Offshore wind contractors bring tower sections to site standing upright on a barge, where a jack-up's crane lifts them off. In a swell the barge moves under the hook, and a section can strike its support again after lift-off. They need a motion compensated barge platform that carries one section, holds it still until the crane has it, and then drops clear. Heave, roll and pitch matter; the other motions may follow the barge.

The builder is a small firm that makes two a year, each to order. It is a premium product: safety and working days at sea come before price. After a stop or a power failure the platform must hold the section, at any moment of a lift.

It is welded to the barge, whose bulkheads cross under the tower's place. The longest deck units need a 40 ft container's footprint and corner castings (ISO 668, ISO 1161) for the port's slings. The owner's container beside it holds the controls and a 2 MW hydraulic unit with accumulators, 320 bar at most. Crew must be able to walk aboard (ISO 14122). Everything stands in salt spray.

| Item | Target or limit |
|---|---|
| Tower section | 700 t, 41 m high, 7,700 mm outside; inner flange 6,900 mm bore, about 100 mm thick |
| Sea | 2.5 m significant wave height, 95 % of motion removed |
| Range, each alone | heave ±1.1 m, roll ±9°, pitch ±10°, at periods down to 8 s |
| Drop after lift-off | 1 m in 3 s |
| Transit | 0.2 g sideways at the tower's centre |
| Setting down | from 100 mm off centre to within 50 mm |
| Deck space | 20 m across, 23 m along |
| Tower's centre | within 5 m of one end of the machine |
| Tower's foot | at most 7 m above deck at mid-travel |
| Mass | 325 t |
| Outdoor electrics | 24 V, IP66 |

## Design

**What the tower does to the machine**

While the platform compensates, the tower stands nearly still, and its 6.9 MN of weight is the main load. The worst case is a stop. The locked platform then rolls with the barge. I take 10° in 7.85 s, with the tower's centre 27 m above the roll axis. The tilt gives 0.17 g and the swing (0.8² × 0.175 × 27 m) gives 0.31 g, so 0.48 g in all. At the seat, 700 t × 0.48 g × 20 m makes 66 MN m, and the tower's own rotation adds 11. This 77 MN m sizes the steel. I treat it as an accident: the beams are meant to stay elastic, but knees, gussets and lugs yield in spots and are inspected afterwards.

For speed, 9° of roll over cylinders 7.1 m off the centre line is ±1.12 m. At 8 s that is 0.88 m/s, so I design for 1 m/s and ±1.25 m.

**Three legs, with the tower over one of them**

A hexapod would control six motions, but the brief wants three, and every leg would need servo valves, gas and a lock. I use three upright cylinders, and three passive rods that hold surge, sway and yaw. The price is that the rods swing on arcs: at full heave the 8,100 mm rods draw the frame 97 mm along and across.

A seat in the middle of the triangle would share the weight evenly, but the tower would then stand over 6 m from the nearest end. I put it right above the front cylinder, 4.2 m from the end. The two rear cylinders, 14.2 m apart and 12.1 m behind, take the moments.

**Carrying 9 MN on a 2 MW supply**

With tower and frame the front cylinder bears about 9.1 MN. Lifting that by pump at 1 m/s would take 9 MW, so gas carries the dead weight. The bore is 670, the rod 580 and the inner tube 320 mm. Gas at 295 bar on the lower ring (0.272 m²) gives 8.0 MN. Oil in the hollow rod adds 2.0 MN at speed, with 70 bar lost in the servo valves. That makes 10.0 MN at mid-stroke against 9.1. Shut in at 420 bar, both areas hold 14.8 MN against 12.4 in the accident.

When the crane takes the tower, 8 MN of gas would throw the light frame upward. Two fail-shut valves therefore move the cylinder from a high bank of twelve bottles to a low bank of six. A nitrogen compressor, for which the owner's container must find room, pumps the gas back between lifts.

Eyes like the rear ones would raise the seat by about 0.8 m, to 6.9 m, and their 240 mm pins are meant for half this load. Larger ones would pass the 7 m limit. Balls in lined sockets keep the tower's foot at 6.1 m.

**Rear cylinders that also pull**

From seat to rod level, the side force of 3.3 MN adds 7 MN m. Then 84 MN m over 14.2 m is 5.9 MN, which the frame's weight shifts to 5.6 of pull and 6.3 of push. With a 460 bore and 260 rod, the upper ring holds 4.7 MN at 420 bar, and a fail-safe rod lock adds 4 MN. In work, 180 bar pushes 2.0 MN and pulls 0.8 at speed; I estimate a need of 1.3 and 0.5. Transit at 0.2 g asks for about 2.1 MN of pull. At 180 bar the cylinder stalls at 1.6 MN, so it is put on 320 bar, which gives 3.2.

These cylinders are 6,350 between pins. Each stands in a well in its foundation with the lower pin 750 above deck, and a raised corner head carries the upper pin at 7,100. Lined spherical bearings let them lean.

**Frame, seat and rods**

Each side beam is a box 1,200 wide, deepest at its belly. At the seat's shell the bending is 6.3 MN × 10.3 m = 65 MN m. Flanges of 100 mm bring the stress to about 300 MPa, but S355 that thick yields at 315: finite elements must confirm my hand sum, or the beam be deepened. Flanges of 50 would reach about 500 and yield. From the belly outward, 50 is enough: 6.3 MN × 7.3 m makes about 290 against 335. The beams cross under the seat in a hexagonal drum round the front cylinder.

A rod sees up to 3.8 MN. A tube of 500 × 30 has 44,300 mm², so 86 MPa.

Bolting the tower's flange would keep people beside a load that is about to leave. Eight hydraulic clamps grip the inner flange from inside instead. Each 250 mm cylinder gives 687 kN at 140 bar, and arms of 1,350 and 490 mm turn that into 1.9 MN. Jaws reach under the seat's ring, so the squeeze closes within the clamp. Tipping on the far edge, the locked tower leaves 51 MN m for the clamps after its weight has helped. Shared evenly by the four uphill ones that is 2.1 MN each; uneven sharing may bring 3.6. A nitrogen cushion in each clamp cylinder gives way so that they do share.

Three bevelled guides centre the tower. They leave 10 mm at each guide, and 10 / cos 72.5° = 33 mm towards the widest gap.

**Making two a year**

Nothing here repays a casting pattern. The structure is S355 plate and hollow section, plasma cut or sawn, then welded. The saw takes 1,000 × 6,000 mm, so wide flanges are butted from panels. Bearing seats are turned rings, welded in undersize and then ground, because welding would pull a finished bore out of line. The pins of cylinders, rods and clamps are 42CrMo4. I buy the cylinders, manifolds, accumulators, bottles, spherical bearings and bronze bushes.

**Lines, stops and people**

All lines to the owner's container leave from one bulkhead on the left foundation. Each manifold gets a pressure and a return hose, DN 100. The clamps' hoses cross to the frame along the cross rod, so that they flex only at its two joints. A junction box at each cylinder fuses its 24 V valves and sensors; the trunks are fed with 26 V to cover their drop. A stop brakes the cylinders at once. After one second a relay cuts pumps and valves, whatever the controller does.

Stairs lead to a gangway on the left rod, with hinged flaps over its moving gaps.

**Putting it together**

Foundations and foot are welded to the barge first. Then the cylinders are stood up and propped, the two lengthwise rods pinned to their anchors, and the finished frame lowered over them. The cross rod, stairs and lines follow. Parking posts bear the empty frame while a rear cylinder is changed. For the front one the frame must be lifted off, which I accept for the low seat.

**Check against the brief**

- Tower, 700 t: not shown yet. Against an estimated 9.1 MN there are 10.0 at speed in mid-stroke, and 9.7 at the top, where the gas has fallen to 261 bar and the motion turns. Seal friction and any growth of the frame's weight must fit in that 0.6, or the bore must grow.
- Range: met for single swings, ±1.25 m of heave, 10° of roll and 11° of pitch, each alone. Missed if full swings follow one another every 8 s: in heave the two rear cylinders alone would then draw about 2.5 MW (2 × 0.127 m² × 0.55 m/s × 18 MPa). Question to the buyer: do single swings suffice, or may his unit exceed 2 MW?
- 95 % of motion removed, and 2 MW: to be tested. I estimate 1.6 MW on average.
- Holding after a stop: missed at full roll and 8 s, because the angle at which the cylinders stop adds to the moment. A lift may begin only within 7.5° at 8 s, or 9.5° at 10 s. It is also missed once the clamps open: from then until lift-off only weight, guides and hook hold the tower. For full roll, steel, clamps and rear cylinders must be sized for the stopping angle too, which adds mass; until then the controller must bar lifts beyond those limits. The clamps must stay shut until the gas has changed, the hook bears the tower and a metre of stroke is left below, then open far faster; their drive has to be worked out and tested. If the platform stops just before they open, the barge hauls on the taut hook, so the crane must be able to pay out, which the buyer has to confirm. The rod lock's 4 MN and its sharing with the oil are to be tested.
- Drop: to be tested. The gas change should take under 1 s and the metre about another. Between the two the clamps must open, which takes some 26 s (190 mm at 10 mm/s, then 400 at 60). Lift-off must also be timed with the swell, so that a metre of stroke is left below.
- Transit: met for strength, 3.2 MN against 2.1; fatigue is open, as below. On rougher passages the tower is lashed.
- Setting down: met, 33 mm of 50, if the liners are fitted to keep each guide's gap under 15. Retracted shoes clear the flange's bore by 135, so 100 mm off still passes.
- Deck space: met, 17.8 m across and 19.9 m along with hoses at mid-travel, and under 0.5 m more either way as the frame moves.
- Tower's centre and foot: met, 4.2 m and 6.1 m.
- Mass: missed. I estimate 368 t, 13 % over, the price of the locked case. Question to the buyer: can he take this, and what full roll adds?
- Container footprint and castings: met for the castings' places; each unit's weight has to be worked out against ISO 668's 36 t. The footprint is missed: the deck teeth stand out 400 at the front, the hose bracket about 720 beside the left unit, and the cross rod's anchor about 880 beside the right one. All three must travel loose and be welded on at the barge, where the stairs' stop button, a hose clamp and the left accumulator, 10 to 80 outside, are fitted too. The rod anchors also rise above the castings, so only slings fit.
- 24 V, IP66: met for boxes, motion sensors and buttons; valve coils, the bulkhead's sockets, pressure and position sensors, and limit switches must be ordered to it.
- ISO 14122: missed at the moving gaps, the frame's edges and the lower stairs, otherwise to be tested. The edges, 5 m up, have only short grab rails and need guard rails. At 50° a flight may climb 3 m; this one climbs 3.6 and needs a landing halfway. Landing rails stand 1.1 m above the floor, but slack ropes close the moving gaps. Sliding rails must replace them, without trapping an arm against the rolling head.
- Salt spray: not shown. Paint, A4 screws and sealed bearings are drawn, but chromed rods and zinc-plated pins need a coating proven in salt.
- Barge: the foot lies over the crossing bulkheads. Question to the buyer: do they bear 12.4 MN, and his deck 5.6 of pull and 6.3 of push at each rear cylinder?
- Price: not costed.

Two weak spots remain. With the cylinders at opposite ends of their cushions, the left rod's fork grazes a handrail, which must move clear before a hand is crushed there. Fatigue at the seams where the side beams enter the seat is only estimated, and has to be calculated.

Open points, not yet in the model that follows:

- Its release waits for clamp opening, full roll, beam stress, the front cylinder's margin, guard and sliding rails, stairs, handrail, fatigue, coating, the loose parts, the units' weights and the buyer's answers on mass, power, crane and barge.

design.py (build123d, millimetres) builds the pieces and their assembly, and ends with product, the parts list, where each made piece names the folder of its shop programs. Part 1 of 5:

FILE: design.py
"""Three-axis motion compensated barge platform with a seat for upright tower sections, 700 t."""
import functools
import itertools
import math

from build123d import *


def sin(degrees):
    return math.sin(math.radians(degrees))


def cos(degrees):
    return math.cos(math.radians(degrees))


def tan(degrees):
    return math.tan(math.radians(degrees))


def slope(rise, run):
    return math.degrees(math.atan2(rise, run))


# Load cases. The tower section is 7700 outside with a wall of 90: 41 m and 700 t, with its centre 20 m above the seat.
# Compensating, with the barge tilted 12 degrees, 0.05 g sideways and 15 m/s of wind: 9.1 MN in the front cylinder, 1.3 MN up and 0.5 MN down
# in a rear one, and 2.1 MN in a rod.
# Locked by a stop or a loss of power, the frame rolls with the barge. The drives' own limit, 10 degrees in 7.9 s, gives 0.48 g at the tower's centre
# and 77 MN m at the seat (46 in pitch). A rear cylinder then pulls 5.6 MN or bears 6.3: its rod lock holds 4 MN, and its shut upper ring 4.7 at 420 bar.
# The front one bears 12.4 MN, a rod 3.8 and a clamp 3.6. It is an accident: the beams stay elastic, but knees, gussets and lugs yield in spots, and are inspected after it.
# The tilt at which the cylinders stop adds 2.4 MN m a degree, so a lift is begun only within 7.5 degrees of roll at 8 s, 9.5 at 10 s and 10 from 11 s.
# In transit the limit is 0.26 g at the tower's centre, heel and roll together, with under 200 MPa away from the weld toes; for rougher passages the tower is lashed to the barge.
TOWER_FLANGE_IN, TOWER_FLANGE_T = 6900, 100

# Axes
CYLINDER_X, CYLINDER_Y = 7100, 10000  # the two rear cylinders
FOOT_PIN_Z, HEAD_PIN_Z = 750, 7100  # at mid-stroke
STROKE = 2500
V_ANGLE = 30  # side beams against the centre line
VERTEX = 230  # the beams' centre lines meet this far inside a rear cylinder
VERTEX_X, VERTEX_Y = CYLINDER_X - VERTEX * cos(V_ANGLE), CYLINDER_Y - VERTEX * sin(V_ANGLE)
SEAT_Y = VERTEX_Y - VERTEX_X / tan(V_ANGLE)
FOOT_BALL_Z, HUB_BALL_Z = 330, 5480  # front cylinder
ROD_LENGTH, ROD_Z, ANCHOR_Y = 8100, 3950, 650
SWAY_ANCHOR_X = 5300  # the cross rod lies behind the rear beam

# Side foundation; walls and decks are butt-welded from panels
FOUNDATION_L, FOUNDATION_W, FOUNDATION_H = 12192, 2438, 2896  # ISO 668, 1AAA
CASTING = (162, 178, 118)  # ISO 1161
POST, RAIL_H, TIE = 200, 500, 140
WIDE_FLAT, LONGEST = 1000, 6000  # the largest stock that the saw takes
LARGEST_CORNER = 60  # of hot-finished hollow sections
WALL_H, DECK_HALF = 1200, 1200
WALL_T, WALL_X, DECK_T, FLOOR_W, FLOOR_T, DIAPHRAGM_T, RAIL_WALL = 30, 1170, 25, 1000, 40, 20, 16
HALF_RUN = FOUNDATION_L / 2 - POST
POST_X, INSIDE_X = (FOUNDATION_W - POST) / 2, FOUNDATION_W / 2 - POST
WALL_TOP = RAIL_H + WALL_H
DECK_Z = WALL_TOP + DECK_T
WELL_R, WELL_Y, WELL_START = 800, 6850, 5350
WELL_L, SIDE_DECK_X = FOUNDATION_L - POST - WELL_Y, (DECK_HALF + WELL_R) / 2
DIAPHRAGM_Y, WELL_FRAME_Y = (3500, 5300), (9300, 10450)
SCUPPER_H, BOTTLE_WAY_D = 100, 440
END_PLATE_Y, TIE_Z, KING_POST_Z, RAKER_X, WELL_TIE_Y = 50, 2560, 3750, 900, 8750
FIN_BASE, FIN_FLANGE, FIN_FLANGE_T = 1500, 1600, 50
TEETH, TOOTH_PITCH, SOLE, FOOT_RIB_PITCH, LUG_T, CAP_T = 5, 300, 1400, 640, 50, 20
SOLE_TOP, FOOT_GIRDER, FOOT_RIB = FLOOR_T + LUG_T, (250, 400, 25), (200, 300)
KERB, KERB_WALL, END_CAP_T, SPIN_BLOCK_DROP = 120, 14, 8, 245
TIE_PAD, TIE_PAD_Y = (340, 540), 8630
BOTTLE_D, BOTTLE_L, BOTTLE_X, BOTTLE_Z, BOTTLE_BOLT, BOTTLE_FLANGE_T = 406, 5400, 740, 1220, 250, 20
ACCUMULATOR_R, ACCUMULATOR_L, ACCUMULATOR_FOOT, ACCUMULATOR_BOLTS = 205, 2960, (380, 700, 40), (260, 580)
ACCUMULATOR_AT = {-1: (SIDE_DECK_X, WELL_FRAME_Y[1], DECK_Z), 1: (-520, 11570, FLOOR_T)}  # outward, y, z; the right one stands in the well
CAP_R, OIL_PORT, GAS_PORT = 230, 160, 2845  # an accumulator's cap, and its ports above its foot
PARK_POST, PARK_GAP, SWAY_POST, SWAY_BRACE, SWAY_WALL = 300, 160, 400, (300, 300, 30), 35
SWAY_PLY, SWAY_RIB_X, SWAY_RIB_T, SWAY_BRACE_ANGLE = 40, 340, 30, 47
ANCHOR_RIB, ANCHOR_RIB_LAP = (700, 700), 120  # the ribs lie on the post's sides, to this far behind its middle
BRACKET_Y, BRACKET_L, BRACKET_W, BRACKET_H = 11120, 830, 750, 1000
BOX_Y, BOX_PAD_T = 9400, 20
VENT = 16  # a closed hollow is vented while it is welded, and then shut with a screw on sealant
HOSE_WAY_Z, HOSE_WAY_D, SMALL_WAY_D = 1070, 600, 200
GAS_DECK_Y, GAS_WAY_Y, GAS_WAY_D, GAS_LANE = WELL_Y + 0.75 * WELL_L, 9950, 64, 50
PORT_D, PORT_PITCH, PORT_H = 245, 260, 50  # hose flanges, ISO 6164 DN 100
BULKHEAD_PLATE, BULKHEAD_T, BULKHEAD_WAY, BULKHEAD_BOLTS = (700, 980), 20, (560, 880), (640, 600)
COUPLING_Y, COUPLING_L = [40 + k * PORT_PITCH for k in (-1, 0, 1)], 120
SOCKETS, SOCKET_PITCH, SOCKET_Y, SOCKET_L, INNER_STUB = 8, 60, -395, 60, 5
LINE_CLAMP, LINE_PITCH, CLAMP_HOSE, CABLE, TRUNK = (170, 40, 80), 50, 38, 12, 20
ROD_LINE_CLAMPS, BEAM_LINE_CLAMP, POST_LINE_CLAMP = (1400, 3000, 4600, 6200), 520, 2200

# Front foot; its girder and nose are welded down over a crossing of the barge's bulkheads
FOOT_WELL_D, FOOT_WELL_T, FOOT_WEB_H, FOOT_ARM_W, FOOT_NOSE, FOOT_WING_X = 1300, 30, 1450, 550, 1740, 2430
GIRDER_T, GIRDER_BASE_W, GIRDER_TOP_W, POINT_L, POINT_T = 40, 600, 300, 1700, 30
GIRDER_H, FOOT_PARK_GAP, FOOT_CABLE_Z = 1350, 260, 1360  # girder and posts stay under the manifold and the frame, in the cushions too
GIRDER_Y, GIRDER_TOP_Y = (FOOT_WELL_D + GIRDER_T) / 2, (FOOT_WELL_D + GIRDER_TOP_W) / 2
FOOT_PARK_X, FOOT_ACCUMULATOR_X, FOOT_ACCUMULATOR_Z, FOOT_BOX_X = 950, (-1850, -1300, 1300, 1850), 640, 1750

# Gas racks of the front cylinder, on the barge under the frame's deck: two hold the high bank and one the low bank
RACK_COLUMNS, RACK_ROWS, RACK_PITCH, RACK_ROW_PITCH = 2, 3, 550, 600
RACK_X, RACK_Y, RACK_Z, RACKS_AT = 2070, 5800, 940, (-1120, 0, 1120)
RACK_PLATE, CRADLE_Y, HEADER, HEADER_Y = (RACK_COLUMNS * RACK_PITCH, 2 * RACK_Z), 900, (3340, 240, 240), -350  # y from the bottles' necks
HEADER_VALVES = (440, 240, 300)

# Beams; places along a side beam count from the seat's centre
FRAME_Z, BEAM_W, WEB_H, FLANGE_T, WEB_T, WEB_OUT = 5000, 1200, 1200, 50, 40, 560
WEB_TOP, FOOT_TOP = FRAME_Z - FLANGE_T, LUG_T + GIRDER_H + FLANGE_T
WEB_SEAM = WEB_TOP - WIDE_FLAT
WEB_BOTTOM, WEB_MID = WEB_TOP - WEB_H, WEB_OUT - WEB_T / 2
FRAME_BOTTOM = WEB_BOTTOM - FLANGE_T
JOINT, SPLICE_T = 3200, 40  # from the vertex to the start of a beam
BEAM_END, KEEL_REACH = VERTEX_X / sin(V_ANGLE) - JOINT, 3950
BELLY, BELLY_FROM, BELLY_TO, BELLY_TIP = 700, 6700, 8000, 10
SIDE_PANEL, MANHOLE_AT, MANHOLE_Z = (BEAM_END - BELLY_FROM) / 2, 7450, 4200
WEB_MANHOLE, MANHOLE_RIM = (400, 600), 100
PAD_EYE_AT, PAD_EYE_Z, PAD_EYE_REACH = 8950, 4600, 90
GRAB_RAILS_AT = {-1: (8350, 9650), 1: (9000,)}
MANHOLE, SNIPE = (500, 700), 40  # in the diaphragms
BEAM_DIAPHRAGM, REAR_DIAPHRAGMS = 9300, (-1200, 0, 1200, 2450)
REAR_PANEL = (VERTEX_X - JOINT) * 2 / 3
KEEL_H, CROSS_APOTHEM, CROSS_HOLE = 700, 1250, 1750  # the beams cross under the seat in a hexagonal drum
SEAT_BOTTOM = WEB_BOTTOM + KEEL_H + FLANGE_T
NECK_FLANGE_T, NECK_WEB_T, BELLY_WEB_T = 100, 60, 50  # from the belly to the drum a side beam is one heavy box, without a kink or a butt in its flanges
NECK_L, NECK_TOP, NECK_INSIDE = BELLY_FROM - CROSS_APOTHEM, FRAME_Z - NECK_FLANGE_T, WEB_OUT - NECK_WEB_T
NECK_SEAM, NECK_BUTT = NECK_TOP - WIDE_FLAT, CROSS_APOTHEM + NECK_L / 2
NECK_KNEE, NECK_KNEE_SLOPE, NECK_KNEE_ANGLE = (350, 100, 460), 60, 6.8  # height, thickness and mean length
NECK_GUSSET, NECK_GUSSET_Y, NECK_GUSSET_Z = (600, 100), 1480, (3640, FRAME_Z - NECK_FLANGE_T / 2)

# Corner head; s runs inward along the corner's bisector, t across it
HEAD_W, CHEEK_T, HEAD_TOP, CHEEK_SEAM = 1150, 40, 7850, 6700
HEAD_BACK, HEAD_FACE, HEAD_RIDGE, NOSE_S, NOSE_Z = -400, 450, -150, -870, 7250
FACE_R, FACE_ANGLE, BACK_TOP = 1000, 65, 7580
CROTCH_S, CROTCH_Z = HEAD_FACE + FACE_R * (1 - cos(FACE_ANGLE)), CHEEK_SEAM - FACE_R * sin(FACE_ANGLE)
HEAD_INSIDE = HEAD_W - 2 * CHEEK_T
BRANCH_START, BRANCH_END = BEAM_W / 2 / tan(V_ANGLE), JOINT - SPLICE_T
BRANCH_SLOPE = slope(CROTCH_Z - FRAME_Z, BRANCH_END - BRANCH_START)
FLARE_U = (CROTCH_S - VERTEX) * cos(V_ANGLE) + HEAD_W / 2 * sin(V_ANGLE)  # the cheek's front edge, along and across a beam
FLARE_W = HEAD_W / 2 * cos(V_ANGLE) - (CROTCH_S - VERTEX) * sin(V_ANGLE)
FLARE_ANGLE = slope(WEB_OUT - FLARE_W, BRANCH_END - FLARE_U)
FLARE_L, FLARE_SPREAD = (BRANCH_END - FLARE_U - WEB_T * sin(FLARE_ANGLE)) / cos(FLARE_ANGLE), V_ANGLE + FLARE_ANGLE
FLARE_MITRE, INNER_MITRE = WEB_T / 2 * tan(FLARE_SPREAD), WEB_T / 2 / tan(V_ANGLE)  # how far back the mitres take the webs' middle planes
INNER_U, INNER_S = WEB_OUT / tan(V_ANGLE), VERTEX + WEB_OUT / sin(V_ANGLE)  # where the inner webs meet
SURGE_RIB_Z, SURGE_NECK, BARREL_ROOM = (3890, 4010, 4435), (205, 280), 640  # ribs, their edge beside the fork, and the radius that the barrel sweeps
KNEE_BACK, KNEE_RAIL, KNEE_FRONT = 2330, 2770, 3230
KERB_FROM, KERB_L, KERB_OFF = 2150, 800, 750
ROOF_ANGLE = slope(HEAD_TOP - NOSE_Z, HEAD_RIDGE - NOSE_S)
COLLAR_D, COLLAR_T, COLLAR_L, COVER_T = 600, 30, 55, 20

# Deck within the V
JOIST_W, JOIST_H, JOIST_WALL, JOIST_PITCH, DECK_GAP, PLATE_T = 200, 300, 16, 1300, 100, 20
DECK_REAR = VERTEX_Y - BEAM_W / 2
JOIST_Y = [DECK_REAR - FLOOR_W - DECK_GAP / 2 - k * JOIST_PITCH for k in range(5)]
STRIP_PITCH, STRIP_T, ROW_W = 900, 8, JOIST_PITCH - DECK_GAP
DECK_PANEL = 2.5 * STRIP_PITCH
LASHING_X = [k * STRIP_PITCH for k in (-3.5, -2.5, 1.5, 2.5, 3.5, 4.5)]

# Seat
SEAT_R, RING_IN, RING_T, SHELL_R, SHELL_T, SHELL_H = 3900, TOWER_FLANGE_IN / 2, 50, 3750, 50, 1500
SEAT_WEB_H, SEAT_WEB_T, SEAT_FLANGE_W, SEAT_FLOOR_T = 800, 40, 450, 30
SHELL_Z = SEAT_BOTTOM + RING_T
SPOKE_TOP, FLOOR_COLLAR_R, FLOOR_COLLAR_T = SHELL_Z + SEAT_WEB_H, 1400, 40
SEAT_TOP, SEAT_FLOOR = SHELL_Z + SHELL_H + RING_T, SPOKE_TOP + SEAT_FLOOR_T
DOUBLER_R, DOUBLER_SECTOR, NECK_NOTCH = SHELL_R - SHELL_T, 40, 19  # where the shell sits astride a side beam
BRACKET_ANGLES, RING_BRACKET_T, RING_BRACKET_TOE = (-3.5, 0, 3.5), 50, 120  # between and beside a clamp's jaws
HUB_D, HUB_T, LID_T, SOCKET_D, SOCKET_H, HUB_PAD_T = 1400, 50, 50, 1000, 280, 150
SOCKET_GUIDE, SOCKET_GUIDE_T, SOCKET_GUIDES, SOCKET_LEAD = (300, 20), 30, 4, (12, 20)
FLOOR_WAY_R, HOSE_RISE_R, FLOOR_LINE_CLAMPS = 2750, 900, (1500, 2300)  # drains, and the way of the clamps' hoses
HUB_TOP = HUB_BALL_Z + SOCKET_H + HUB_PAD_T + LID_T
HUB_H = HUB_TOP - LID_T - SEAT_BOTTOM
CLAMPS = 8
SECTOR, SHELL_SECTOR = 360 / CLAMPS, V_ANGLE
CLAMP_ANGLES = [SECTOR * (k + 0.5) for k in range(CLAMPS)]
GUIDE_DEPTH, GUIDE_W, GUIDE_BEVEL, GUIDE_BLOCK_Z = 250, 350, 60, 5550
GUIDE_L, GUIDE_ANGLES, TALL_GUIDE_L, TALL_GUIDE_ANGLE, TALL_GUIDE_Z = 1200, (-45, 45), 2200, 170, 4950
LINER_T = 40  # leaves the tower 10 at each guide and 33 in their widest gap; the shoes clear its wall by 60

# Clamp; x is the radius on the seat
CARRIAGE_FROM, CARRIAGE_TO, CARRIAGE_W, LEVER_W, CLAMP_BOX_H = 1950, 3300, 500, 600, 400
SLIDE_W, SLIDE_T, SLIDE_NOSE, SLIDE_TRAVEL = 800, 40, 1400, 400
GIB_FROM, GIB_W, GIB_T, GIB_BAR, GIB_PLAY, GIB_BOLTS = 1700, 120, 20, (60, 75), 2, (100, 800, 1500)
WAY_W, WAY_T = 100, 20
JAW_Y, JAW_R, JAW_GAP, JAW_LEAD = 100, 3680, 8, (60, 15)  # the gibs let the carriage rise 15
BOX_WALL_T, CARRIAGE_END_T, STIFFENER_T, STIFFENER_PITCH = 30, 80, 50, 140
SLIDE_TOP, GIB_Y = SEAT_FLOOR + WAY_T + SLIDE_T, (SLIDE_W + GIB_BAR[0]) / 2 + GIB_PLAY + WAY_T
PIVOT_X, PIVOT_Z, PIVOT_D = 3050, 6160, 140
BUSH_D, BUSH_TIGHT, BUSH_FLANGE_D, BUSH_FLANGE = 160, 0.09, 185, 4
PIVOT_POST_Y, POST_R, POST_FOOT, PIVOT_LUG_R, PIVOT_LUG_ROOT = 140, 165, 400, 160, 480
PIVOT_LUG_OFF = 1.5 * LUG_T + BUSH_FLANGE + 1  # a lug stands on each side of a post
TOOLING_D, POST_SCREWS, LUG_SCREWS = 6.6, ((-110, -200), (110, -200)), ((-130, 110), (130, 110))  # tooling holes
LEVER_Z, LEVER_FROM, LEVER_TO = 6340, 1500, 3500
SHOE_W, SHOE_R, SHOE_SOLE_T = 1900, 3700, 30
PAD, PAD_T, PAD_X, PAD_SCREW, WASHER_T = (100, 1000), 20, 3540, (3572, 400), 1.6
SHOE_Z = SEAT_TOP + TOWER_FLANGE_T + PAD_T + SHOE_SOLE_T
LIFT_X, LIFT_LOW_Z, LIFT_HIGH_Z, LIFT_PIN_D, LIFT_EYE_R, LIFT_EYE_W, LIFT_LUG_T = 1700, SLIDE_TOP + 80, LEVER_Z - 80, 90, 70, 90, 50
LIFT_BORE, LIFT_ROD, LIFT_BARREL, LIFT_IN, LIFT_OUT, CLAMP_BAR = 250, 200, 300, 190, 50, 140
LIFT_LUG_Y = (LIFT_EYE_W + LIFT_LUG_T) / 2 + 1
SLIDE_Z, SLIDE_BOLT, SLIDE_FOOT_T, SLIDE_STUD = HUB_TOP + 90, (510, 100), 30, 96
FLOAT_HOLE, FLOAT_NECK, FLOAT_COLLAR, FLOAT_WASHER_T, FLOAT_PLAY = 64, 36, (110, 15), 10, 0.5  # the rod's end floats 14 each way in its bracket
SLIDE_PORT, LIFT_PORT = (300, 100), (40, 175, 340)  # where the hoses end
PIN_HEAD, PIN_RIM, PIN_BOLT, LEAD_IN = 12, 8, 24, 1  # a pin has a head at one end, and a bolted plate of the same size at the other
VALVE_BOLT, VALVE_R, VALVE_H = 110, 75, 360

# Pins and spherical plain bearings, ISO 12240-1 series G: bore, outside, inner width, outer width, sphere
MAIN_BEARING, ROD_BEARING = (240, 370, 190, 110, 325), (160, 260, 135, 80, 225)
BOSS_L, GROUND_PLAY, PIN_PLAY, SIDE_PLAY, SEAT_TIGHT, WELD_PLAY = 95, 0.04, 0.25, 0.5, 0.04, 1.5
MAIN_BOSS, ROD_BOSS, RING_RIM = (390, 262), (280, 178), 8  # body and nose; the rim of a boss or housing stops on its plate
MAIN_KEEPER, ROD_KEEPER = (20, 15, 90, 145, 16), (15, 10, 60, 102, 12)  # thickness, slot depth, bolts x and y, thread
MAIN_LUG_Y = 160
HOUSING_D, HOUSING_BORE, HOUSING_SHOULDER, RACE_PROUD, RELIEF = 390, 240, 15.5, 0.5, (3.15, 1)
HOUSING_L = HOUSING_SHOULDER + ROD_BEARING[3] - RACE_PROUD
RETAINER_D, RETAINER_T, RETAINER_SCREW_R, RETAINER_SCREWS, COUNTERSINK = 390, 25, 162, 6, 44.8  # for ISO 10642 M20

# Constraint rod
ROD_D, ROD_T, FORK_T, FORK_Y, SPADE_T, LUG_R, LUG_REACH = 500, 30, 40, 140, 25, 300, 600
FORK_L = (ROD_LENGTH - LONGEST) / 2 - FORK_T
SWAY_Y = VERTEX_Y + WEB_OUT + LUG_REACH

# Main cylinders: bore, rod, inner tube, barrel outside, piston length, top of the barrel above the lower joint, length of gland and rod lock
REAR_CYLINDER, FRONT_CYLINDER = (460, 260, 180, 550, 200, 4450, 900), (670, 580, 320, 810, 180, 3540, 240)
LOCK_D, SEAL_DEPTH, CUSHION, RUNNING_PLAY, SEAL = 440, 120, 120, 0.2, (15, 40)  # the cushions lie beyond the working stroke
REAR_CHARGE, FRONT_CHARGE, REAR_BAR, SUPPLY_BAR, VALVE_DROP = 170, 295, 180, 320, 70  # bar
EYE_R, EYE_W, EYE_NECK, BALL_R, BALL_NECK, SOCKET_BOLT_R = 320, 130, 450, 220, 250, 450
SOCKET_PLAY, SOCKET_HOLE, SOCKET_WASHER_T, FOOT_SOCKET_T, FOOT_BOLT_R = 2, 26, 3, 250, 520
FOOT_PLAY, WEDGE, WEDGE_ANGLE, WEDGE_Z, SIDE_WEDGE_Y = 20, (200, 50, 35), 5, 190, 100  # a wedge's height, width and mean thickness
PEG_D, PEG_R, PEG_SLOT = 80, 300, (92, 660, 220)
MANIFOLD, FRONT_MANIFOLD, MANIFOLD_FACE, SCREW_GRIP, SERVO_VALVE = (800, 800, 250), (1060, 560, 280), (600, 560), 50, (200, 200, 100)
MANIFOLD_BOLTS = [(x, y) for x in (-PORT_PITCH, 0, PORT_PITCH) for y in (-240, 0, 240) if x or y]
PORT_ROW = 135
REAR_PAD, FRONT_PAD = (330, 1650), (460, 1520)  # the manifold's seat: from the axis, above the lower joint

# Stairs and rails; treads, floors and the flanges that are walked on have grit in their paint
RAIL_D, RAIL_T, RAIL_BEND, HANDRAIL_H, STAIR_RAIL_H = 48.3, 3.2, 100, 1200, 1300
STAIR_ANGLE, STAIR_W, STRINGER_W, STRINGER_T, TREADS = 50, 770, 250, 10, 15
BEARER, TREAD_T, LOW_LANDING_Z, TOP_LANDING_Z = 100, 8, 3600, 4480
LOW_LANDING, TOP_LANDING = (1000, 1080), (1160, 2200)
LOW_LANDING_Y, TOP_LANDING_Y = 480, 200
LONG_RUN = (LOW_LANDING_Z - 2 * BEARER) / tan(STAIR_ANGLE)
SHORT_RUN = (TOP_LANDING_Z - LOW_LANDING_Z) / tan(STAIR_ANGLE)
LOW_LANDING_X = -CYLINDER_X - TOP_LANDING[0] / 2 - SHORT_RUN - LOW_LANDING[0] / 2
LANDING_SPAN, CORNER_SPAN, HEAD_SPAN, GANGWAY_SPAN, LONG_SPAN, SHORT_SPAN, GRAB_SPAN = 860, 300, 1000, 1450, 1200, 560, 400
GANGWAY_FROM, GANGWAY_HALF, GANGWAY_W, GANGWAY_OFF, GANGWAY_KERB = 800, 3350, 650, 130, 150  # from the rod's anchor
SADDLES, SADDLE_PITCH, SADDLE_H = 6, 1100, 500
RAIL_INSET, RAIL_GAP, KNEE_RAIL_H, KNEE_RAILS_H, SHORT_RISERS = 200, 125, (660,), (500, 850), 4
GANGWAY_INSET, TOE_H, TOE_GAP = 280, 100, 10
TOP_LANDING_RAILS, CORNER_RAILS, STRUT_Y = ((-1, -650), (1, -520), (1, 520)), (420, 900), 780
HEAD_LANDING_Y, HEAD_LANDING_X, HEAD_RAIL_INSET = 1600, 400, (40, 50)  # in front of and outside the cylinder
FLAP_W, FRONT_FLAP_L, REAR_FLAP_L, FLAP_HINGE = 600, 380, 540, (25, 16)  # the hinge: from the end of the gangway's floor, and above it
KNUCKLE_D, KNUCKLE_T, KNUCKLE_PLAY, FLAP_PIN_D = 26.9, 3.2, 1, 20
IRON_D, IRON_BEND, IRON_REACH, IRON_FROM, IRON_RISE, IRONS = 25, 50, 160, 150, 280, 3  # step irons up the left head

# Junction box and its board
BOX, BOX_WALL, BOX_BOLT = (200, 260, 110), 3, 145
BOARD, BOARD_HOLE_D, BOARD_Z = (220, 100, 2), 4.3, 15
BOARD_HOLES = [(x, y) for x in (-102, 26.5, 102) for y in (-26, 42)]
GLANDS_Y, GLAND_Z, GLAND_REACH = (-76, -22, 12, 46, 76), 24, 25
SENSOR_AT, SENSOR_BOLT, SENSOR_H = -300, 68, 160
STOP_AT, STOP_W, STOP_BOLT, STOP_FOOT_T = 230, 68, 42, 4
STAIR_STOP, LANDING_STOP_H, SEAT_STOP_Z = (4400, 1400), 900, 5800

STEEL = "structural steel S355"
BLUE, BRIGHT_BLUE, WHITE = "#1763b4 paint", "#2488e0 paint", "#f2f2f0 paint"
GREY, DARK_GREY, DECK_GREY, YELLOW, ROD_BLUE = "#b4bec2 paint", "#85898c paint", "#8b9194 paint", "#d2aa55 paint", "#58bde8 paint"
BASE = (Align.CENTER, Align.CENTER, Align.MIN)
PITCH = {4: 0.7, 8: 1.25, 10: 1.5, 12: 1.75, 16: 2, 20: 2.5, 24: 3}
CLEARANCE = {4: 4.5, 8: 9, 10: 11, 12: 13.5, 16: 17.5, 20: 22, 24: 25}
PIECES = {}


def name_of(make):
    return make.__name__.removeprefix("make_").replace("_", " ").capitalize()


def listed(**entry):
    def enter(make):
        PIECES[name_of(make)] = entry if "bought" in entry else {"folder": make.__name__.removeprefix("make_"), **entry}
        return functools.cache(make)
    return enter


def made(finish, material=STEEL, **entry):
    return listed(material=material, finish=finish, **entry)


def bought(name, **entry):
    return listed(bought=name, **entry)


def thread(d, start, end, male=False):
    return {"male": male, "d": d, "pitch": PITCH[d], "from": list(start), "to": list(end)}


def corners(across, along):
    return [(x * across / 2, y * along / 2) for x in (-1, 1) for y in (-1, 1)]


# Stock. Sawn lengths run along X with their mitres about Z; plates lie about the XY plane; turned pieces stand on it.

def sawn(section, length, start=0, end=0):
    with BuildPart() as bar:
        extrude(Plane.YZ.offset(-WIDE_FLAT) * section, amount=length + 2 * WIDE_FLAT, dir=(1, 0, 0))
        split(bisect_by=Plane((0, 0, 0), z_dir=(cos(start), -sin(start), 0)), keep=Keep.TOP)
        split(bisect_by=Plane((length, 0, 0), z_dir=(cos(end), -sin(end), 0)), keep=Keep.BOTTOM)
    return bar.part


def flat(w, h, *cuts):
    with BuildSketch() as section:
        Rectangle(w, h)
    return sawn(section.sketch, *cuts)


def hollow(w, h, wall, *cuts):
    radius = min(2 * wall, LARGEST_CORNER)
    with BuildSketch() as section:
        RectangleRounded(w, h, radius)
        RectangleRounded(w - 2 * wall, h - 2 * wall, radius - wall, mode=Mode.SUBTRACT)
    return sawn(section.sketch, *cuts)


def pipe(d, wall, *cuts):
    with BuildSketch() as section:
        Circle(d / 2)
        Circle(d / 2 - wall, mode=Mode.SUBTRACT)
    return sawn(section.sketch, *cuts)


def plate(thickness, outline, holes=(), slots=()):
    """outline: corners or a sketch; holes: (x, y, diameter); slots: upright ovals (x, y, width, height)."""
    with BuildPart() as part:
        with BuildSketch():
            Polygon(*outline, align=None) if isinstance(outline, list) else add(outline)
            for x, y, d in holes:
                with Locations((x, y)):
                    Circle(d / 2, mode=Mode.SUBTRACT)
            for x, y, width, height in slots:
                with Locations((x, y)):
                    SlotOverall(height, width, rotation=90, mode=Mode.SUBTRACT)
        extrude(amount=thickness / 2, both=True)
    return part.part


def panel(width, thickness, length):
    """A plate that is wider than stock flats; it lies as a sawn one does."""
    return plate(thickness, [(0, -width / 2), (length, -width / 2), (length, width / 2), (0, width / 2)])


def disc(d):
    with BuildSketch() as outline:
        Circle(d / 2)
    return outline.sketch


def oblong(width, height, snipe=0):
    """Corners of a centred rectangle; snipes let welds pass and vent the room behind."""
    x, y = width / 2, height / 2
    if not snipe:
        return [(-x, -y), (x, -y), (x, y), (-x, y)]
    half = [(x - snipe, -y), (x, snipe - y), (x, y - snipe), (x - snipe, y)]
    return half + [(-a, -b) for a, b in half]


def oval(width, height):
    with BuildSketch() as outline:
        SlotOverall(height, width, rotation=90)
    return outline.sketch


def end_cap(width, height):
    return plate(END_CAP_T, oblong(width, height, 16))


def grommet(hole, thickness, wall):
    r, lip = hole / 2, thickness / 2 + 4
    half = [(r - wall, lip), (r + 4, lip), (r + 4, thickness / 2), (r, thickness / 2)]
    return turned(*half, *((x, -z) for x, z in reversed(half)))


def gusset(run, rise, toe=20):
    return [(0, 0), (run, 0), (run, toe), (toe, rise), (0, rise)]


def lug(radius, *root):
    """An eye about the origin, with tangents to the ends of its root; the root's corners go anticlockwise."""
    def touch(point, side):
        angle = slope(point[1], point[0]) + side * math.degrees(math.acos(radius / math.hypot(*point)))
        return angle % 360

    first, last = touch(root[0], -1), touch(root[-1], 1)
    rim = [(radius * cos(a), radius * sin(a)) for a in (last, last + (first - last) % 360 / 2, first)]
    with BuildSketch() as outline:
        with BuildLine():
            Polyline(rim[2], *root, rim[0])
            ThreePointArc(*rim)
        make_face()
    return outline.sketch


def sector(inner, outer, angle):
    with BuildSketch() as outline:
        Circle(outer)
        Circle(inner, mode=Mode.SUBTRACT)
        Polygon((0, 0), (2 * outer, -2 * outer * tan(angle / 2)), (2 * outer, 2 * outer * tan(angle / 2)), align=None, mode=Mode.INTERSECT)
    return outline.sketch


def turned(*profile, angle=360):
    """Revolves (radius, z) corners about Z."""
    with BuildPart() as part:
        with BuildSketch(Plane.XZ):
            Polygon(*profile, align=None)
        revolve(axis=Axis.Z, revolution_arc=angle)
    return part.part


def ring(inner, outer, height, angle=360):
    return turned((inner, 0), (outer, 0), (outer, height), (inner, height), angle=angle)


def tapped(part, d, depth, *mouths):
    """Blind tapped holes, each sunk against its plane's normal."""
    core, floor = (d - PITCH[d]) / 2, depth + 3 * PITCH[d]
    bore = turned((0, 0), (0, -floor - 0.6 * core), (core, -floor), (core, -depth), (d / 2, -depth), (d / 2, 0))
    with BuildPart() as drilled:
        add(part)
        with Locations(*mouths):
            add(bore, mode=Mode.SUBTRACT)
    return drilled.part


def hoop_corners(span, height, angle=0):
    return [(0, 0), (0, height), (span, height + span * tan(angle)), (span, span * tan(angle))]


def hoop(*sizes):
    with BuildPart() as rail:
        with BuildLine():
            FilletPolyline(*hoop_corners(*sizes), radius=RAIL_BEND)
        with BuildSketch(Plane.XZ):
            Circle(RAIL_D / 2)
            Circle(RAIL_D / 2 - RAIL_T, mode=Mode.SUBTRACT)
        sweep()
    return rail.part


def knee_rail(span, angle=0):
    return pipe(RAIL_D, RAIL_T, (span - RAIL_D) / cos(angle), angle, angle)


def toe_board(span):
    return flat(TOE_H, TREAD_T, span + RAIL_D)


# Side foundation

@bought("container corner casting ISO 1161", material="cast steel", finish=BLUE, grams=11000)
def make_corner_casting():
    with BuildPart() as casting:
        Box(*CASTING)
        Box(CASTING[0] - 44, CASTING[1] - 44, CASTING[2] - 50, mode=Mode.SUBTRACT)
        for plane, length, width in ((Plane.XY, 124, 64), (Plane.XZ, 66, 51), (Plane.YZ, 66, 51)):
            with BuildSketch(plane):
                SlotOverall(length, width, rotation=90)
            extrude(amount=CASTING[1], both=True, mode=Mode.SUBTRACT)
    return casting.part


@made(BLUE)
def make_corner_post():
    return hollow(POST, POST, RAIL_WALL, FOUNDATION_H - 2 * (CASTING[2] + CAP_T))


@made(BLUE)
def make_bottom_rail():
    return hollow(RAIL_H, POST, RAIL_WALL, HALF_RUN)


@made(BLUE)
def make_bottom_sill():
    return hollow(RAIL_H, POST, RAIL_WALL, 2 * INSIDE_X)


@made(BLUE)
def make_rear_sill():  # stands clear of the barge, so that the well drains under it
    return hollow(RAIL_H - SCUPPER_H, POST, RAIL_WALL, 2 * INSIDE_X)


@made(BLUE)
def make_top_sill():
    return hollow(POST, POST, RAIL_WALL, 2 * INSIDE_X)


@made(BLUE)
def make_floor_strip():  # under the well
    return flat(FLOOR_W, FLOOR_T, HALF_RUN)


@made(BLUE)
def make_side_wall():
    return panel(WALL_H, WALL_T, HALF_RUN / 2)


def end_outline():
    return [(-INSIDE_X, RAIL_H), (INSIDE_X, RAIL_H), (INSIDE_X, DECK_Z - POST), (-INSIDE_X, DECK_Z - POST)]


def bottle_holes(d=BOTTLE_WAY_D):
    return [(side * BOTTLE_X, BOTTLE_Z, d) for side in (-1, 1)]


@made(BLUE)
def make_front_plate():
    bolts = [(side * BOTTLE_X, BOTTLE_Z + up * BOTTLE_BOLT, 16) for side in (-1, 1) for up in (-1, 1)]
    return plate(WALL_T, end_outline(), bottle_holes(BOTTLE_D + 4) + bolts)


@made(BLUE)
def make_rear_plate():  # with a way for the hoses
    return plate(WALL_T, end_outline(), [(0, HOSE_WAY_Z, HOSE_WAY_D)])


def diaphragm_outline():
    return [(x, y + RAIL_H + WALL_H / 2) for x, y in oblong(2 * WALL_X - WALL_T, WALL_H, SNIPE)]


@made(BLUE)
def make_foundation_diaphragm():  # the first cradles the gas bottles in rubber liners
    return plate(DIAPHRAGM_T, diaphragm_outline(), bottle_holes(), [(0, RAIL_H + WALL_H / 2, *MANHOLE)])


@made(BLUE)
def make_fin_diaphragm():  # takes the toe of the rod's anchor out to the walls; the way to the front bay leads under it
    return plate(LUG_T, diaphragm_outline(), bottle_holes())


@made(BLUE)
def make_fin_web():  # carries the anchor on below the deck
    front, rear, sill = END_PLATE_Y + WALL_T / 2, POST + FIN_BASE - LUG_T / 2, DECK_Z - POST
    return plate(LUG_T, [(front, RAIL_H), (rear, RAIL_H), (rear, WALL_TOP), (POST, WALL_TOP), (POST, sill), (front, sill)])


@made(BLUE)
def make_well_bulkhead():  # takes the cross rod's force down to the deck
    return plate(WALL_T, [(x, y + RAIL_H + WALL_H / 2) for x, y in oblong(2 * WELL_R, WALL_H)], [(0, HOSE_WAY_Z, HOSE_WAY_D)])


@made(BLUE)
def make_well_sill():  # ends short of a foot girder
    return plate(WALL_T, [(x + (WELL_R - INSIDE_X) / 2, y + (RAIL_H + FLOOR_T) / 2) for x, y in oblong(INSIDE_X + WELL_R, RAIL_H - FLOOR_T, SNIPE)])


def well_frame(thickness):
    return plate(thickness, oblong(WALL_X - WELL_R - 1.5 * WALL_T, WALL_H, SNIPE), [(0, BOTTLE_Z - RAIL_H - WALL_H / 2, 170)])


@made(BLUE)
def make_well_frame():
    return well_frame(DIAPHRAGM_T)


@made(BLUE)
def make_sway_well_frame():  # under the cross rod's post and its brace
    return well_frame(LUG_T)


@made(BLUE)
def make_sway_tie():  # on the bulkhead, from the post's foot to the brace's
    return flat(SWAY_BRACE[1], DECK_T, 2 * WELL_R)


@made(BLUE)
def make_well_wall():
    return panel(WALL_H, WALL_T, WELL_L / 2)


@made(BLUE)
def make_well_round():
    return ring(WELL_R, WELL_R + WALL_T, WALL_H, 180)


@made(BLUE)
def make_foundation_deck():
    return panel(DECK_HALF, DECK_T, (WELL_START - POST) / 2)


@made(BLUE)
def make_well_deck():
    return plate(DECK_T, [(0, WELL_START - WELL_Y), (DECK_HALF, WELL_START - WELL_Y), (DECK_HALF, 0), (0, 0)], [(0, 0, 2 * WELL_R)])


@made(BLUE)
def make_side_deck():
    return flat(DECK_HALF - WELL_R, DECK_T, WELL_L / 2)


def gas_ways():
    return [(lane, GAS_WAY_Y - GAS_DECK_Y + lane) for lane in (-GAS_LANE, GAS_LANE)]


@made(BLUE)
def make_gas_deck():  # with ways for the gas pipes
    return plate(DECK_T, oblong(DECK_HALF - WELL_R, WELL_L / 2), [(x, y, GAS_WAY_D) for x, y in gas_ways()])


@made(BLUE)
def make_well_tie():
    return hollow(KERB, KERB, KERB_WALL, 2 * SIDE_DECK_X)


@made(BLUE)
def make_tie_pad():
    return plate(CAP_T, oblong(*TIE_PAD, 20))


@made(BLUE)
def make_tie_cap():
    return end_cap(KERB, KERB)


@made(BLUE)
def make_cylinder_sole():
    return plate(LUG_T, oblong(SOLE, SOLE, 200))


@made(BLUE)
def make_foot_lug():
    base = SOLE_TOP - FOOT_PIN_Z
    return plate(LUG_T, lug(330, (-550, base), (550, base)), [(0, 0, MAIN_BOSS[0] + WELD_PLAY)])


@made(BLUE)
def make_foot_rib():
    return plate(WEB_T, gusset(*FOOT_RIB))


@made(BLUE)
def make_foot_girder():  # lies along a lug and takes the cylinder's pull out to the bottom rails
    return hollow(*FOOT_GIRDER, 2 * INSIDE_X / cos(V_ANGLE), V_ANGLE, V_ANGLE)


@made(BLUE)
def make_deck_tooth():
    return plate(30, gusset(400, 350))


@made(BLUE)
def make_window_gusset():
    return plate(WALL_T, gusset(220, 220))


@made(BLUE)
def make_front_tie():
    return hollow(TIE, TIE, 10, INSIDE_X - POST / 2)


@made(BLUE)
def make_rear_tie():
    return hollow(TIE, TIE, 10, 2 * INSIDE_X)


@made(BLUE)
def make_king_post():
    return hollow(POST, POST, 20, KING_POST_Z - DECK_Z)


@made(BLUE)
def make_post_cap():
    return plate(CAP_T, oblong(POST, POST, 20), [(0, 0, VENT)])


@made(BLUE)
def make_raker():
    return hollow(TIE, TIE, 10, (RAKER_X - POST / 2) / cos(45), -45, 45)


def fin_toe():
    return POST + FIN_BASE - ANCHOR_Y, DECK_Z - ROD_Z


@made(BLUE)
def make_anchor_fin():
    front = POST - ANCHOR_Y
    return plate(LUG_T, lug(LUG_R, (front, KING_POST_Z - ROD_Z), (front, DECK_Z - ROD_Z), fin_toe()), [(0, 0, HOUSING_D + WELD_PLAY)])


def fin_angle():
    """The fin's rear edge against the deck."""
    return slope(-fin_toe()[1], fin_toe()[0]) + math.degrees(math.asin(LUG_R / math.hypot(*fin_toe())))


@made(BLUE)
def make_fin_flange():
    return flat(FIN_FLANGE_T, 250, FIN_FLANGE, fin_angle() - 90)


@made(BLUE)
def make_spin_block():  # keeps the rod under the gangway upright
    return flat(60, 60, FORK_Y - FORK_T / 2 - LUG_T / 2 - 8)


@made(BLUE)
def make_accumulator_pad():
    return plate(LUG_T, oblong(*ACCUMULATOR_FOOT[:2], 20), [(x, y, 24) for x, y in corners(*ACCUMULATOR_BOLTS)])


def park_top():
    return FRAME_BOTTOM - STROKE / 2 - PARK_GAP - CAP_T


@made(BLUE)
def make_parking_post():  # bears the empty frame, on packing, while a rear cylinder is changed; for the front one the frame is lifted off
    return hollow(PARK_POST, PARK_POST, 16, park_top() - DECK_Z)


@made(BLUE)
def make_parking_cap():
    return plate(CAP_T, oblong(PARK_POST + 40, PARK_POST + 40, 30), [(0, 0, VENT)])


@made(BLUE)
def make_sway_post():
    return hollow(SWAY_POST, SWAY_POST, SWAY_WALL, ROD_Z - SWAY_PLY - DECK_Z)


@made(BLUE)
def make_sway_brace():
    return hollow(*SWAY_BRACE, (2 * SIDE_DECK_X - SWAY_POST / 2) / cos(SWAY_BRACE_ANGLE), SWAY_BRACE_ANGLE - 90, SWAY_BRACE_ANGLE)


@made(BLUE)
def make_sway_anchor():
    post = CYLINDER_X - SIDE_DECK_X - SWAY_ANCHOR_X
    return plate(SWAY_PLY, lug(LUG_R, (post + 240, -240), (post + 240, 240)), [(0, 0, HOUSING_D + WELD_PLAY), (post, 0, VENT)])


@made(BLUE)
def make_anchor_rib():  # doubles the post's head, and bears the anchor up to the fork against a sloping rod
    return plate(SWAY_RIB_T, gusset(*ANCHOR_RIB))


@made(BLUE)
def make_bracket_cheek():
    return plate(DIAPHRAGM_T, oblong(BRACKET_W, BRACKET_H))


@made(BLUE)
def make_connector_plate():
    with BuildSketch() as outline:
        Rectangle(BRACKET_W, BRACKET_H)
        RectangleRounded(*BULKHEAD_WAY, 20, mode=Mode.SUBTRACT)
    return plate(DIAPHRAGM_T, outline.sketch, [(x, y, 16) for x, y in corners(*BULKHEAD_BOLTS)])


@made(BLUE)
def make_bracket_top():
    return plate(DECK_T, oblong(BRACKET_W - WALL_T / 2, BRACKET_L))


@made(BLUE)
def make_box_pad():
    holes = [(0, y, 10) for y in (-BOX_BOLT, BOX_BOLT)] + [(x, SENSOR_AT, 10) for x in (-SENSOR_BOLT, SENSOR_BOLT)]
    return tapped(plate(BOX_PAD_T, oblong(260, 760, 20), holes), 4, 10, *(Plane((0, STOP_AT + side * STOP_BOLT, BOX_PAD_T / 2)) for side in (-1, 1)))


# Front foot

def foot_bolts():
    return corners(*[FOOT_BOLT_R * math.sqrt(2)] * 2)


@made(BRIGHT_BLUE)
def make_foot_sole():  # blasted and left bare under the socket, for friction
    rear = GIRDER_Y + GIRDER_BASE_W / 2
    front = -FOOT_WELL_D / 2 - FOOT_WELL_T
    outline = [(-FOOT_ARM_W / 2, front), (FOOT_ARM_W / 2, front), (SOLE / 2, -200), (SOLE / 2, rear), (-SOLE / 2, rear), (-SOLE / 2, -200)]
    return plate(LUG_T, outline, [(x, y, 20) for x, y in foot_bolts()])


@made(BRIGHT_BLUE)
def make_foot_well():
    return ring(FOOT_WELL_D / 2 - FOOT_WELL_T, FOOT_WELL_D / 2, FOOT_WEB_H, 180)


@made(BRIGHT_BLUE)
def make_well_cheek():  # carries the well's wall on to the girder; its snipe drains the well
    run = FOOT_WELL_D / 2
    return plate(FOOT_WELL_T, [(0, 0), (run - SNIPE, 0), (run, SNIPE), (run, GIRDER_H), (0, FOOT_WEB_H)])


def arm_root():
    """Where the nose arm's webs meet the well."""
    return math.sqrt((FOOT_WELL_D / 2) ** 2 - (FOOT_ARM_W / 2 - 2 * WEB_T) ** 2)


@made(BRIGHT_BLUE)
def make_nose_base():
    return flat(FOOT_ARM_W, LUG_T, FOOT_NOSE - FOOT_WELL_D / 2 - FOOT_WELL_T)


@made(BRIGHT_BLUE)
def make_nose_web():
    return plate(WEB_T, oblong(FOOT_NOSE - arm_root(), FOOT_WEB_H))


@made(BRIGHT_BLUE)
def make_nose_top():
    return flat(FOOT_ARM_W, FLANGE_T, FOOT_NOSE - FOOT_WELL_D / 2 + FOOT_WELL_T)


@made(BRIGHT_BLUE)
def make_girder_base():
    return flat(GIRDER_BASE_W, LUG_T, FOOT_WING_X - SOLE / 2)


@made(BRIGHT_BLUE)
def make_girder_web():
    return plate(GIRDER_T, oblong(FOOT_WING_X, GIRDER_H))


@made(BRIGHT_BLUE)
def make_girder_top():
    return flat(GIRDER_TOP_W, FLANGE_T, 2 * FOOT_WING_X)


@made(BRIGHT_BLUE)
def make_foot_point():
    return plate(POINT_T, gusset(POINT_L, LUG_T + FOOT_WEB_H, 30))


def foot_park_top():
    return belly(CROSS_APOTHEM + PARK_POST) - NECK_FLANGE_T - STROKE / 2 - FOOT_PARK_GAP - CAP_T


@made(BRIGHT_BLUE)
def make_foot_parking_post():
    return hollow(PARK_POST, PARK_POST, 16, foot_park_top() - FOOT_TOP)


def wedge_places():
    """Front, left, right and rear in the foot's well; X points off the wall."""
    wall = FOOT_WELL_D / 2 - FOOT_WELL_T
    at = ((0, -inside_round(wall, WEDGE[1] / 2), 90), (-wall, SIDE_WEDGE_Y, 0), (wall, SIDE_WEDGE_Y, 180), (0, FOOT_WELL_D / 2, -90))
    return [upright(x, y, WEDGE_Z, heading) for x, y, heading in at]


@made(BRIGHT_BLUE)
def make_socket_wedge():  # driven in between the socket and the well, and welded to the wall; it takes the side force of a leaning cylinder
    return flat(*WEDGE, 0, WEDGE_ANGLE)

# Gas racks

def rack_places():
    return [((column - (RACK_COLUMNS - 1) / 2) * RACK_PITCH, RACK_Z + (row - (RACK_ROWS - 1) / 2) * RACK_ROW_PITCH) for column in range(RACK_COLUMNS) for row in range(RACK_ROWS)]


def rack_wall(thickness, way, *more):
    return plate(thickness, [(x, z + RACK_Z) for x, z in oblong(*RACK_PLATE, SNIPE)], [*((x, z, way) for x, z in rack_places()), *more])


@made(BLUE)
def make_rack_cradle():
    return rack_wall(DIAPHRAGM_T, BOTTLE_WAY_D)


@made(BLUE)
def make_rack_plate():
    return rack_wall(WALL_T, BOTTLE_D + 4, *((x, z + up * BOTTLE_BOLT, 16) for x, z in rack_places() for up in (-1, 1)))


# Beams, welded from wide flats and panels; the joints to the heads are welded too
# All butts are bevelled by hand torch and welded right through; the bevels are not drawn

def belly(at):
    """Height of a side beam's lower web edge at a distance from the seat's centre."""
    depth = min(BELLY, BELLY * (at - CROSS_APOTHEM) / NECK_L, BELLY_TIP + (BELLY - BELLY_TIP) * (BEAM_END - at) / (BEAM_END - BELLY_TO))
    return WEB_BOTTOM - depth


def belly_flange(start, end, thickness=FLANGE_T):
    rise = belly(end) - belly(start)
    return flat(thickness, BEAM_W / 2, math.hypot(end - start, rise), *[slope(rise, end - start)] * 2)


@made(WHITE)
def make_side_web():
    return flat(WIDE_FLAT, NECK_WEB_T, NECK_L)


@made(WHITE)
def make_rear_side_web():
    return flat(WIDE_FLAT, WEB_T, BEAM_END - BELLY_TO)


def middle_web(*slots):
    return plate(WEB_T, [(BELLY_FROM, WEB_BOTTOM - BELLY), (BELLY_TO, WEB_BOTTOM - BELLY), (BELLY_TO, WEB_TOP), (BELLY_FROM, WEB_TOP)], slots=slots)


@made(WHITE)
def make_middle_web():
    return middle_web()


@made(WHITE)
def make_manhole_web():
    return middle_web((MANHOLE_AT, MANHOLE_Z, *WEB_MANHOLE))


def belly_web(start, end, thickness, seam):
    return plate(thickness, [(start, belly(start)), (end, belly(end)), (end, seam), (start, seam)])


@made(WHITE)
def make_side_flange():
    return panel(BEAM_W, FLANGE_T, SIDE_PANEL)


@made(WHITE)
def make_neck_web():
    return belly_web(CROSS_APOTHEM, NECK_BUTT, BELLY_WEB_T, NECK_SEAM)


@made(WHITE)
def make_neck_flange():
    return flat(BEAM_W / 2, NECK_FLANGE_T, NECK_L)


@made(WHITE)
def make_front_belly():
    return belly_web(NECK_BUTT, BELLY_FROM, BELLY_WEB_T, NECK_SEAM)


@made(WHITE)
def make_rear_belly():
    return belly_web(BELLY_TO, BEAM_END, WEB_T, WEB_SEAM)


@made(WHITE)
def make_front_belly_flange():
    return belly_flange(CROSS_APOTHEM, BELLY_FROM, NECK_FLANGE_T)


@made(WHITE)
def make_middle_belly_flange():
    return belly_flange(BELLY_FROM, BELLY_TO)


@made(WHITE)
def make_rear_belly_flange():
    return belly_flange(BELLY_TO, BEAM_END)


@made(WHITE)
def make_beam_diaphragm():
    return plate(DIAPHRAGM_T, oblong(2 * (WEB_OUT - WEB_T), WEB_H, SNIPE), slots=[(0, 0, *MANHOLE)])


@made(WHITE)
def make_belly_diaphragm():  # backs a kink of the lower flange
    return plate(DIAPHRAGM_T, oblong(2 * (WEB_OUT - WEB_T), WEB_H + BELLY, SNIPE), slots=[(0, BELLY / 2, *MANHOLE)])


def neck_crossing():
    """Where the seat's shell crosses the webs of a side beam."""
    return SHELL_R * cos(NECK_NOTCH / 2)


@made(WHITE)
def make_neck_diaphragm():  # carries the seat's shell on through the beam
    low, wide = belly(neck_crossing() - FLANGE_T / 2), WEB_OUT - BELLY_WEB_T
    half = [(wide - SNIPE, low), (wide, low + SNIPE), (wide, NECK_SEAM - SNIPE), (NECK_INSIDE, NECK_SEAM - SNIPE / 2), (NECK_INSIDE, NECK_TOP - SNIPE), (NECK_INSIDE - SNIPE, NECK_TOP)]
    return plate(FLANGE_T, half + [(-x, z) for x, z in reversed(half)], slots=[(0, NECK_SEAM, *WEB_MANHOLE)])


@made(WHITE)
def make_notch_collar():  # joins a web to the notch in the seat's shell, which has to pass the beam's flange
    return flat(2 * SHELL_T, NECK_TOP - SHELL_Z, neck_crossing() * tan(NECK_NOTCH / 2) - WEB_OUT, 0, NECK_NOTCH / 2)


def manhole_bolts():
    r, straight = (WEB_MANHOLE[0] + MANHOLE_RIM) / 2, (WEB_MANHOLE[1] - WEB_MANHOLE[0]) / 2
    upper = [(r, 0), *((r * cos(angle), straight + r * sin(angle)) for angle in (45, 90, 135))]
    return upper + [(-x, -y) for x, y in upper]


@made(WHITE)
def make_manhole_plate():  # the ring round the welder's way into the beam
    return plate(WALL_T, oval(*(size + 2 * MANHOLE_RIM for size in WEB_MANHOLE)), [(x, y, 12) for x, y in manhole_bolts()], [(0, 0, *WEB_MANHOLE)])


@made(WHITE)
def make_manhole_cover():  # bedded on sealant
    return plate(COVER_T, oval(*(size + 1.6 * MANHOLE_RIM for size in WEB_MANHOLE)), [(x, y, CLEARANCE[12]) for x, y in manhole_bolts()])


@made(WHITE)
def make_pad_eye():
    return plate(WALL_T, lug(70, (-100, -PAD_EYE_REACH), (100, -PAD_EYE_REACH)), [(0, 0, 50)])


@made(WHITE)
def make_rear_web():
    return panel(WEB_H, WEB_T, REAR_PANEL)


@made(WHITE)
def make_rear_flange():
    return panel(BEAM_W, FLANGE_T, REAR_PANEL)


@made(WHITE)
def make_sway_lug():  # two plies, as at the anchor
    return plate(SWAY_PLY, lug(LUG_R, (-850, -LUG_REACH), (450, -LUG_REACH)), [(0, 0, HOUSING_D + WELD_PLAY)])


@made(WHITE)
def make_sway_rib():
    return plate(SWAY_RIB_T, gusset(230, 400))


# The cross under the seat

def cross_plate(hole):
    """Half of the hexagon that leads the arms' flanges round the front cylinder."""
    half = [(CROSS_APOTHEM, 0), (CROSS_APOTHEM, CROSS_APOTHEM * tan(V_ANGLE))]
    return plate(FLANGE_T, [*half, (0, CROSS_APOTHEM / cos(V_ANGLE)), *((-x, y) for x, y in reversed(half))], [(0, 0, hole)])


@made(WHITE)
def make_lower_cross_plate():
    return cross_plate(CROSS_HOLE)


@made(WHITE)
def make_upper_cross_plate():
    return cross_plate(HUB_D - 2 * HUB_T)


def drum_side():
    return 2 * (INNER_U - FLANGE_T / 2) * tan(V_ANGLE)


@made(WHITE)
def make_drum_plate():
    return flat(FLANGE_T, KEEL_H, drum_side(), V_ANGLE, -V_ANGLE)


@made(WHITE)
def make_keel_flange():
    return panel(BEAM_W, FLANGE_T, KEEL_REACH - CROSS_APOTHEM)


@made(WHITE)
def make_keel_web():
    return flat(WEB_T, KEEL_H, KEEL_REACH - INNER_U)


@made(WHITE)
def make_short_keel_web():  # from the drum to a side beam
    return flat(NECK_WEB_T, KEEL_H, CROSS_APOTHEM - INNER_U)


@made(WHITE)
def make_step_plate():  # backs the kink between the lower cross plate and a side beam's flange
    return plate(FLANGE_T, oblong(2 * NECK_INSIDE, KEEL_H, SNIPE))


@made(WHITE)
def make_neck_end():  # closes a side beam above the cross
    return plate(FLANGE_T, oblong(BEAM_W, SPOKE_TOP - SEAT_BOTTOM))


def neck_gap(y):
    """Half of the gap between the side beams' flanges, this far behind the seat's centre."""
    return y * tan(V_ANGLE) - BEAM_W / 2 / cos(V_ANGLE)


@made(WHITE)
def make_neck_gusset():  # in the crotch of the side beams' flanges
    return flat(*NECK_GUSSET, 2 * neck_gap(NECK_GUSSET_Y + NECK_GUSSET[0] / 2), -V_ANGLE, V_ANGLE)


@made(WHITE)
def make_keel_end():
    return plate(WEB_T, oblong(BEAM_W, KEEL_H + 2 * FLANGE_T), [(0, 30 - KEEL_H / 2, 50)])


# Corner head

@made(WHITE)
def make_lower_cheek():
    halfway = HEAD_FACE + FACE_R * (1 - cos(FACE_ANGLE / 2)), CHEEK_SEAM - FACE_R * sin(FACE_ANGLE / 2)
    with BuildSketch() as outline:
        with BuildLine():
            Polyline((HEAD_FACE, CHEEK_SEAM), (HEAD_BACK, CHEEK_SEAM), (HEAD_BACK, 5400), (-250, 4850), (130, 4570), (300, 4120), (380, FRAME_BOTTOM), (CROTCH_S, FRAME_BOTTOM), (CROTCH_S, CROTCH_Z))
            ThreePointArc((CROTCH_S, CROTCH_Z), halfway, (HEAD_FACE, CHEEK_SEAM))
        make_face()
    return plate(CHEEK_T, outline.sketch)


@made(WHITE)
def make_upper_cheek():
    outline = [(HEAD_BACK, CHEEK_SEAM), (HEAD_FACE, CHEEK_SEAM), (HEAD_FACE, HEAD_TOP), (HEAD_RIDGE, HEAD_TOP), (NOSE_S, NOSE_Z), (NOSE_S, NOSE_Z - 150)]
    return plate(CHEEK_T, outline, [(0, HEAD_PIN_Z, COLLAR_D - 2 * COLLAR_T)])


@made(WHITE)
def make_head_top():
    return plate(LUG_T, oblong(HEAD_FACE - HEAD_RIDGE, HEAD_INSIDE))


@made(WHITE)
def make_head_roof():
    return plate(WEB_T, oblong((HEAD_RIDGE - NOSE_S) / cos(ROOF_ANGLE) - WEB_T * tan(ROOF_ANGLE), HEAD_INSIDE))


@made(WHITE)
def make_head_face():
    return plate(CHEEK_T, oblong(HEAD_INSIDE, HEAD_TOP - LUG_T - CHEEK_SEAM), slots=[(0, -50, 240, 900)])


@made(WHITE)
def make_head_sweep():
    return ring(FACE_R, FACE_R + CHEEK_T, HEAD_INSIDE, FACE_ANGLE)


@made(WHITE)
def make_head_back():
    return plate(CHEEK_T, oblong(HEAD_INSIDE, BACK_TOP - CHEEK_SEAM))


@made(WHITE)
def make_head_lug():
    back, face, top = HEAD_BACK + CHEEK_T, HEAD_FACE - CHEEK_T, HEAD_TOP - LUG_T
    return plate(LUG_T, [(back, CHEEK_SEAM + 20), (face, CHEEK_SEAM + 20), (face, top), (HEAD_RIDGE + 30, top), (back, BACK_TOP)], [(0, HEAD_PIN_Z, MAIN_BOSS[0] + WELD_PLAY)])


@made(WHITE)
def make_head_bulkhead():
    return plate(CHEEK_T, oblong(HEAD_INSIDE, CROTCH_Z - FLANGE_T - FRAME_BOTTOM), slots=[(0, 0, *MANHOLE)])


@made(WHITE)
def make_head_shelf():  # backs a surge rib between the cheeks
    return plate(FLANGE_T, [(x + (CROTCH_S - CHEEK_T + 410) / 2, y) for x, y in oblong(CROTCH_S - CHEEK_T - 410, HEAD_INSIDE)], [(0, 0, 2 * BARREL_ROOM)])


@made(WHITE)
def make_crotch_shelf():
    half = [(s, HEAD_W / 2 + (s - CROTCH_S) * tan(FLARE_SPREAD) - WEB_T / cos(FLARE_SPREAD)) for s in (CROTCH_S, INNER_S - WEB_T / sin(V_ANGLE) - 10)]
    return plate(FLANGE_T, [(s, -t) for s, t in half] + half[::-1])
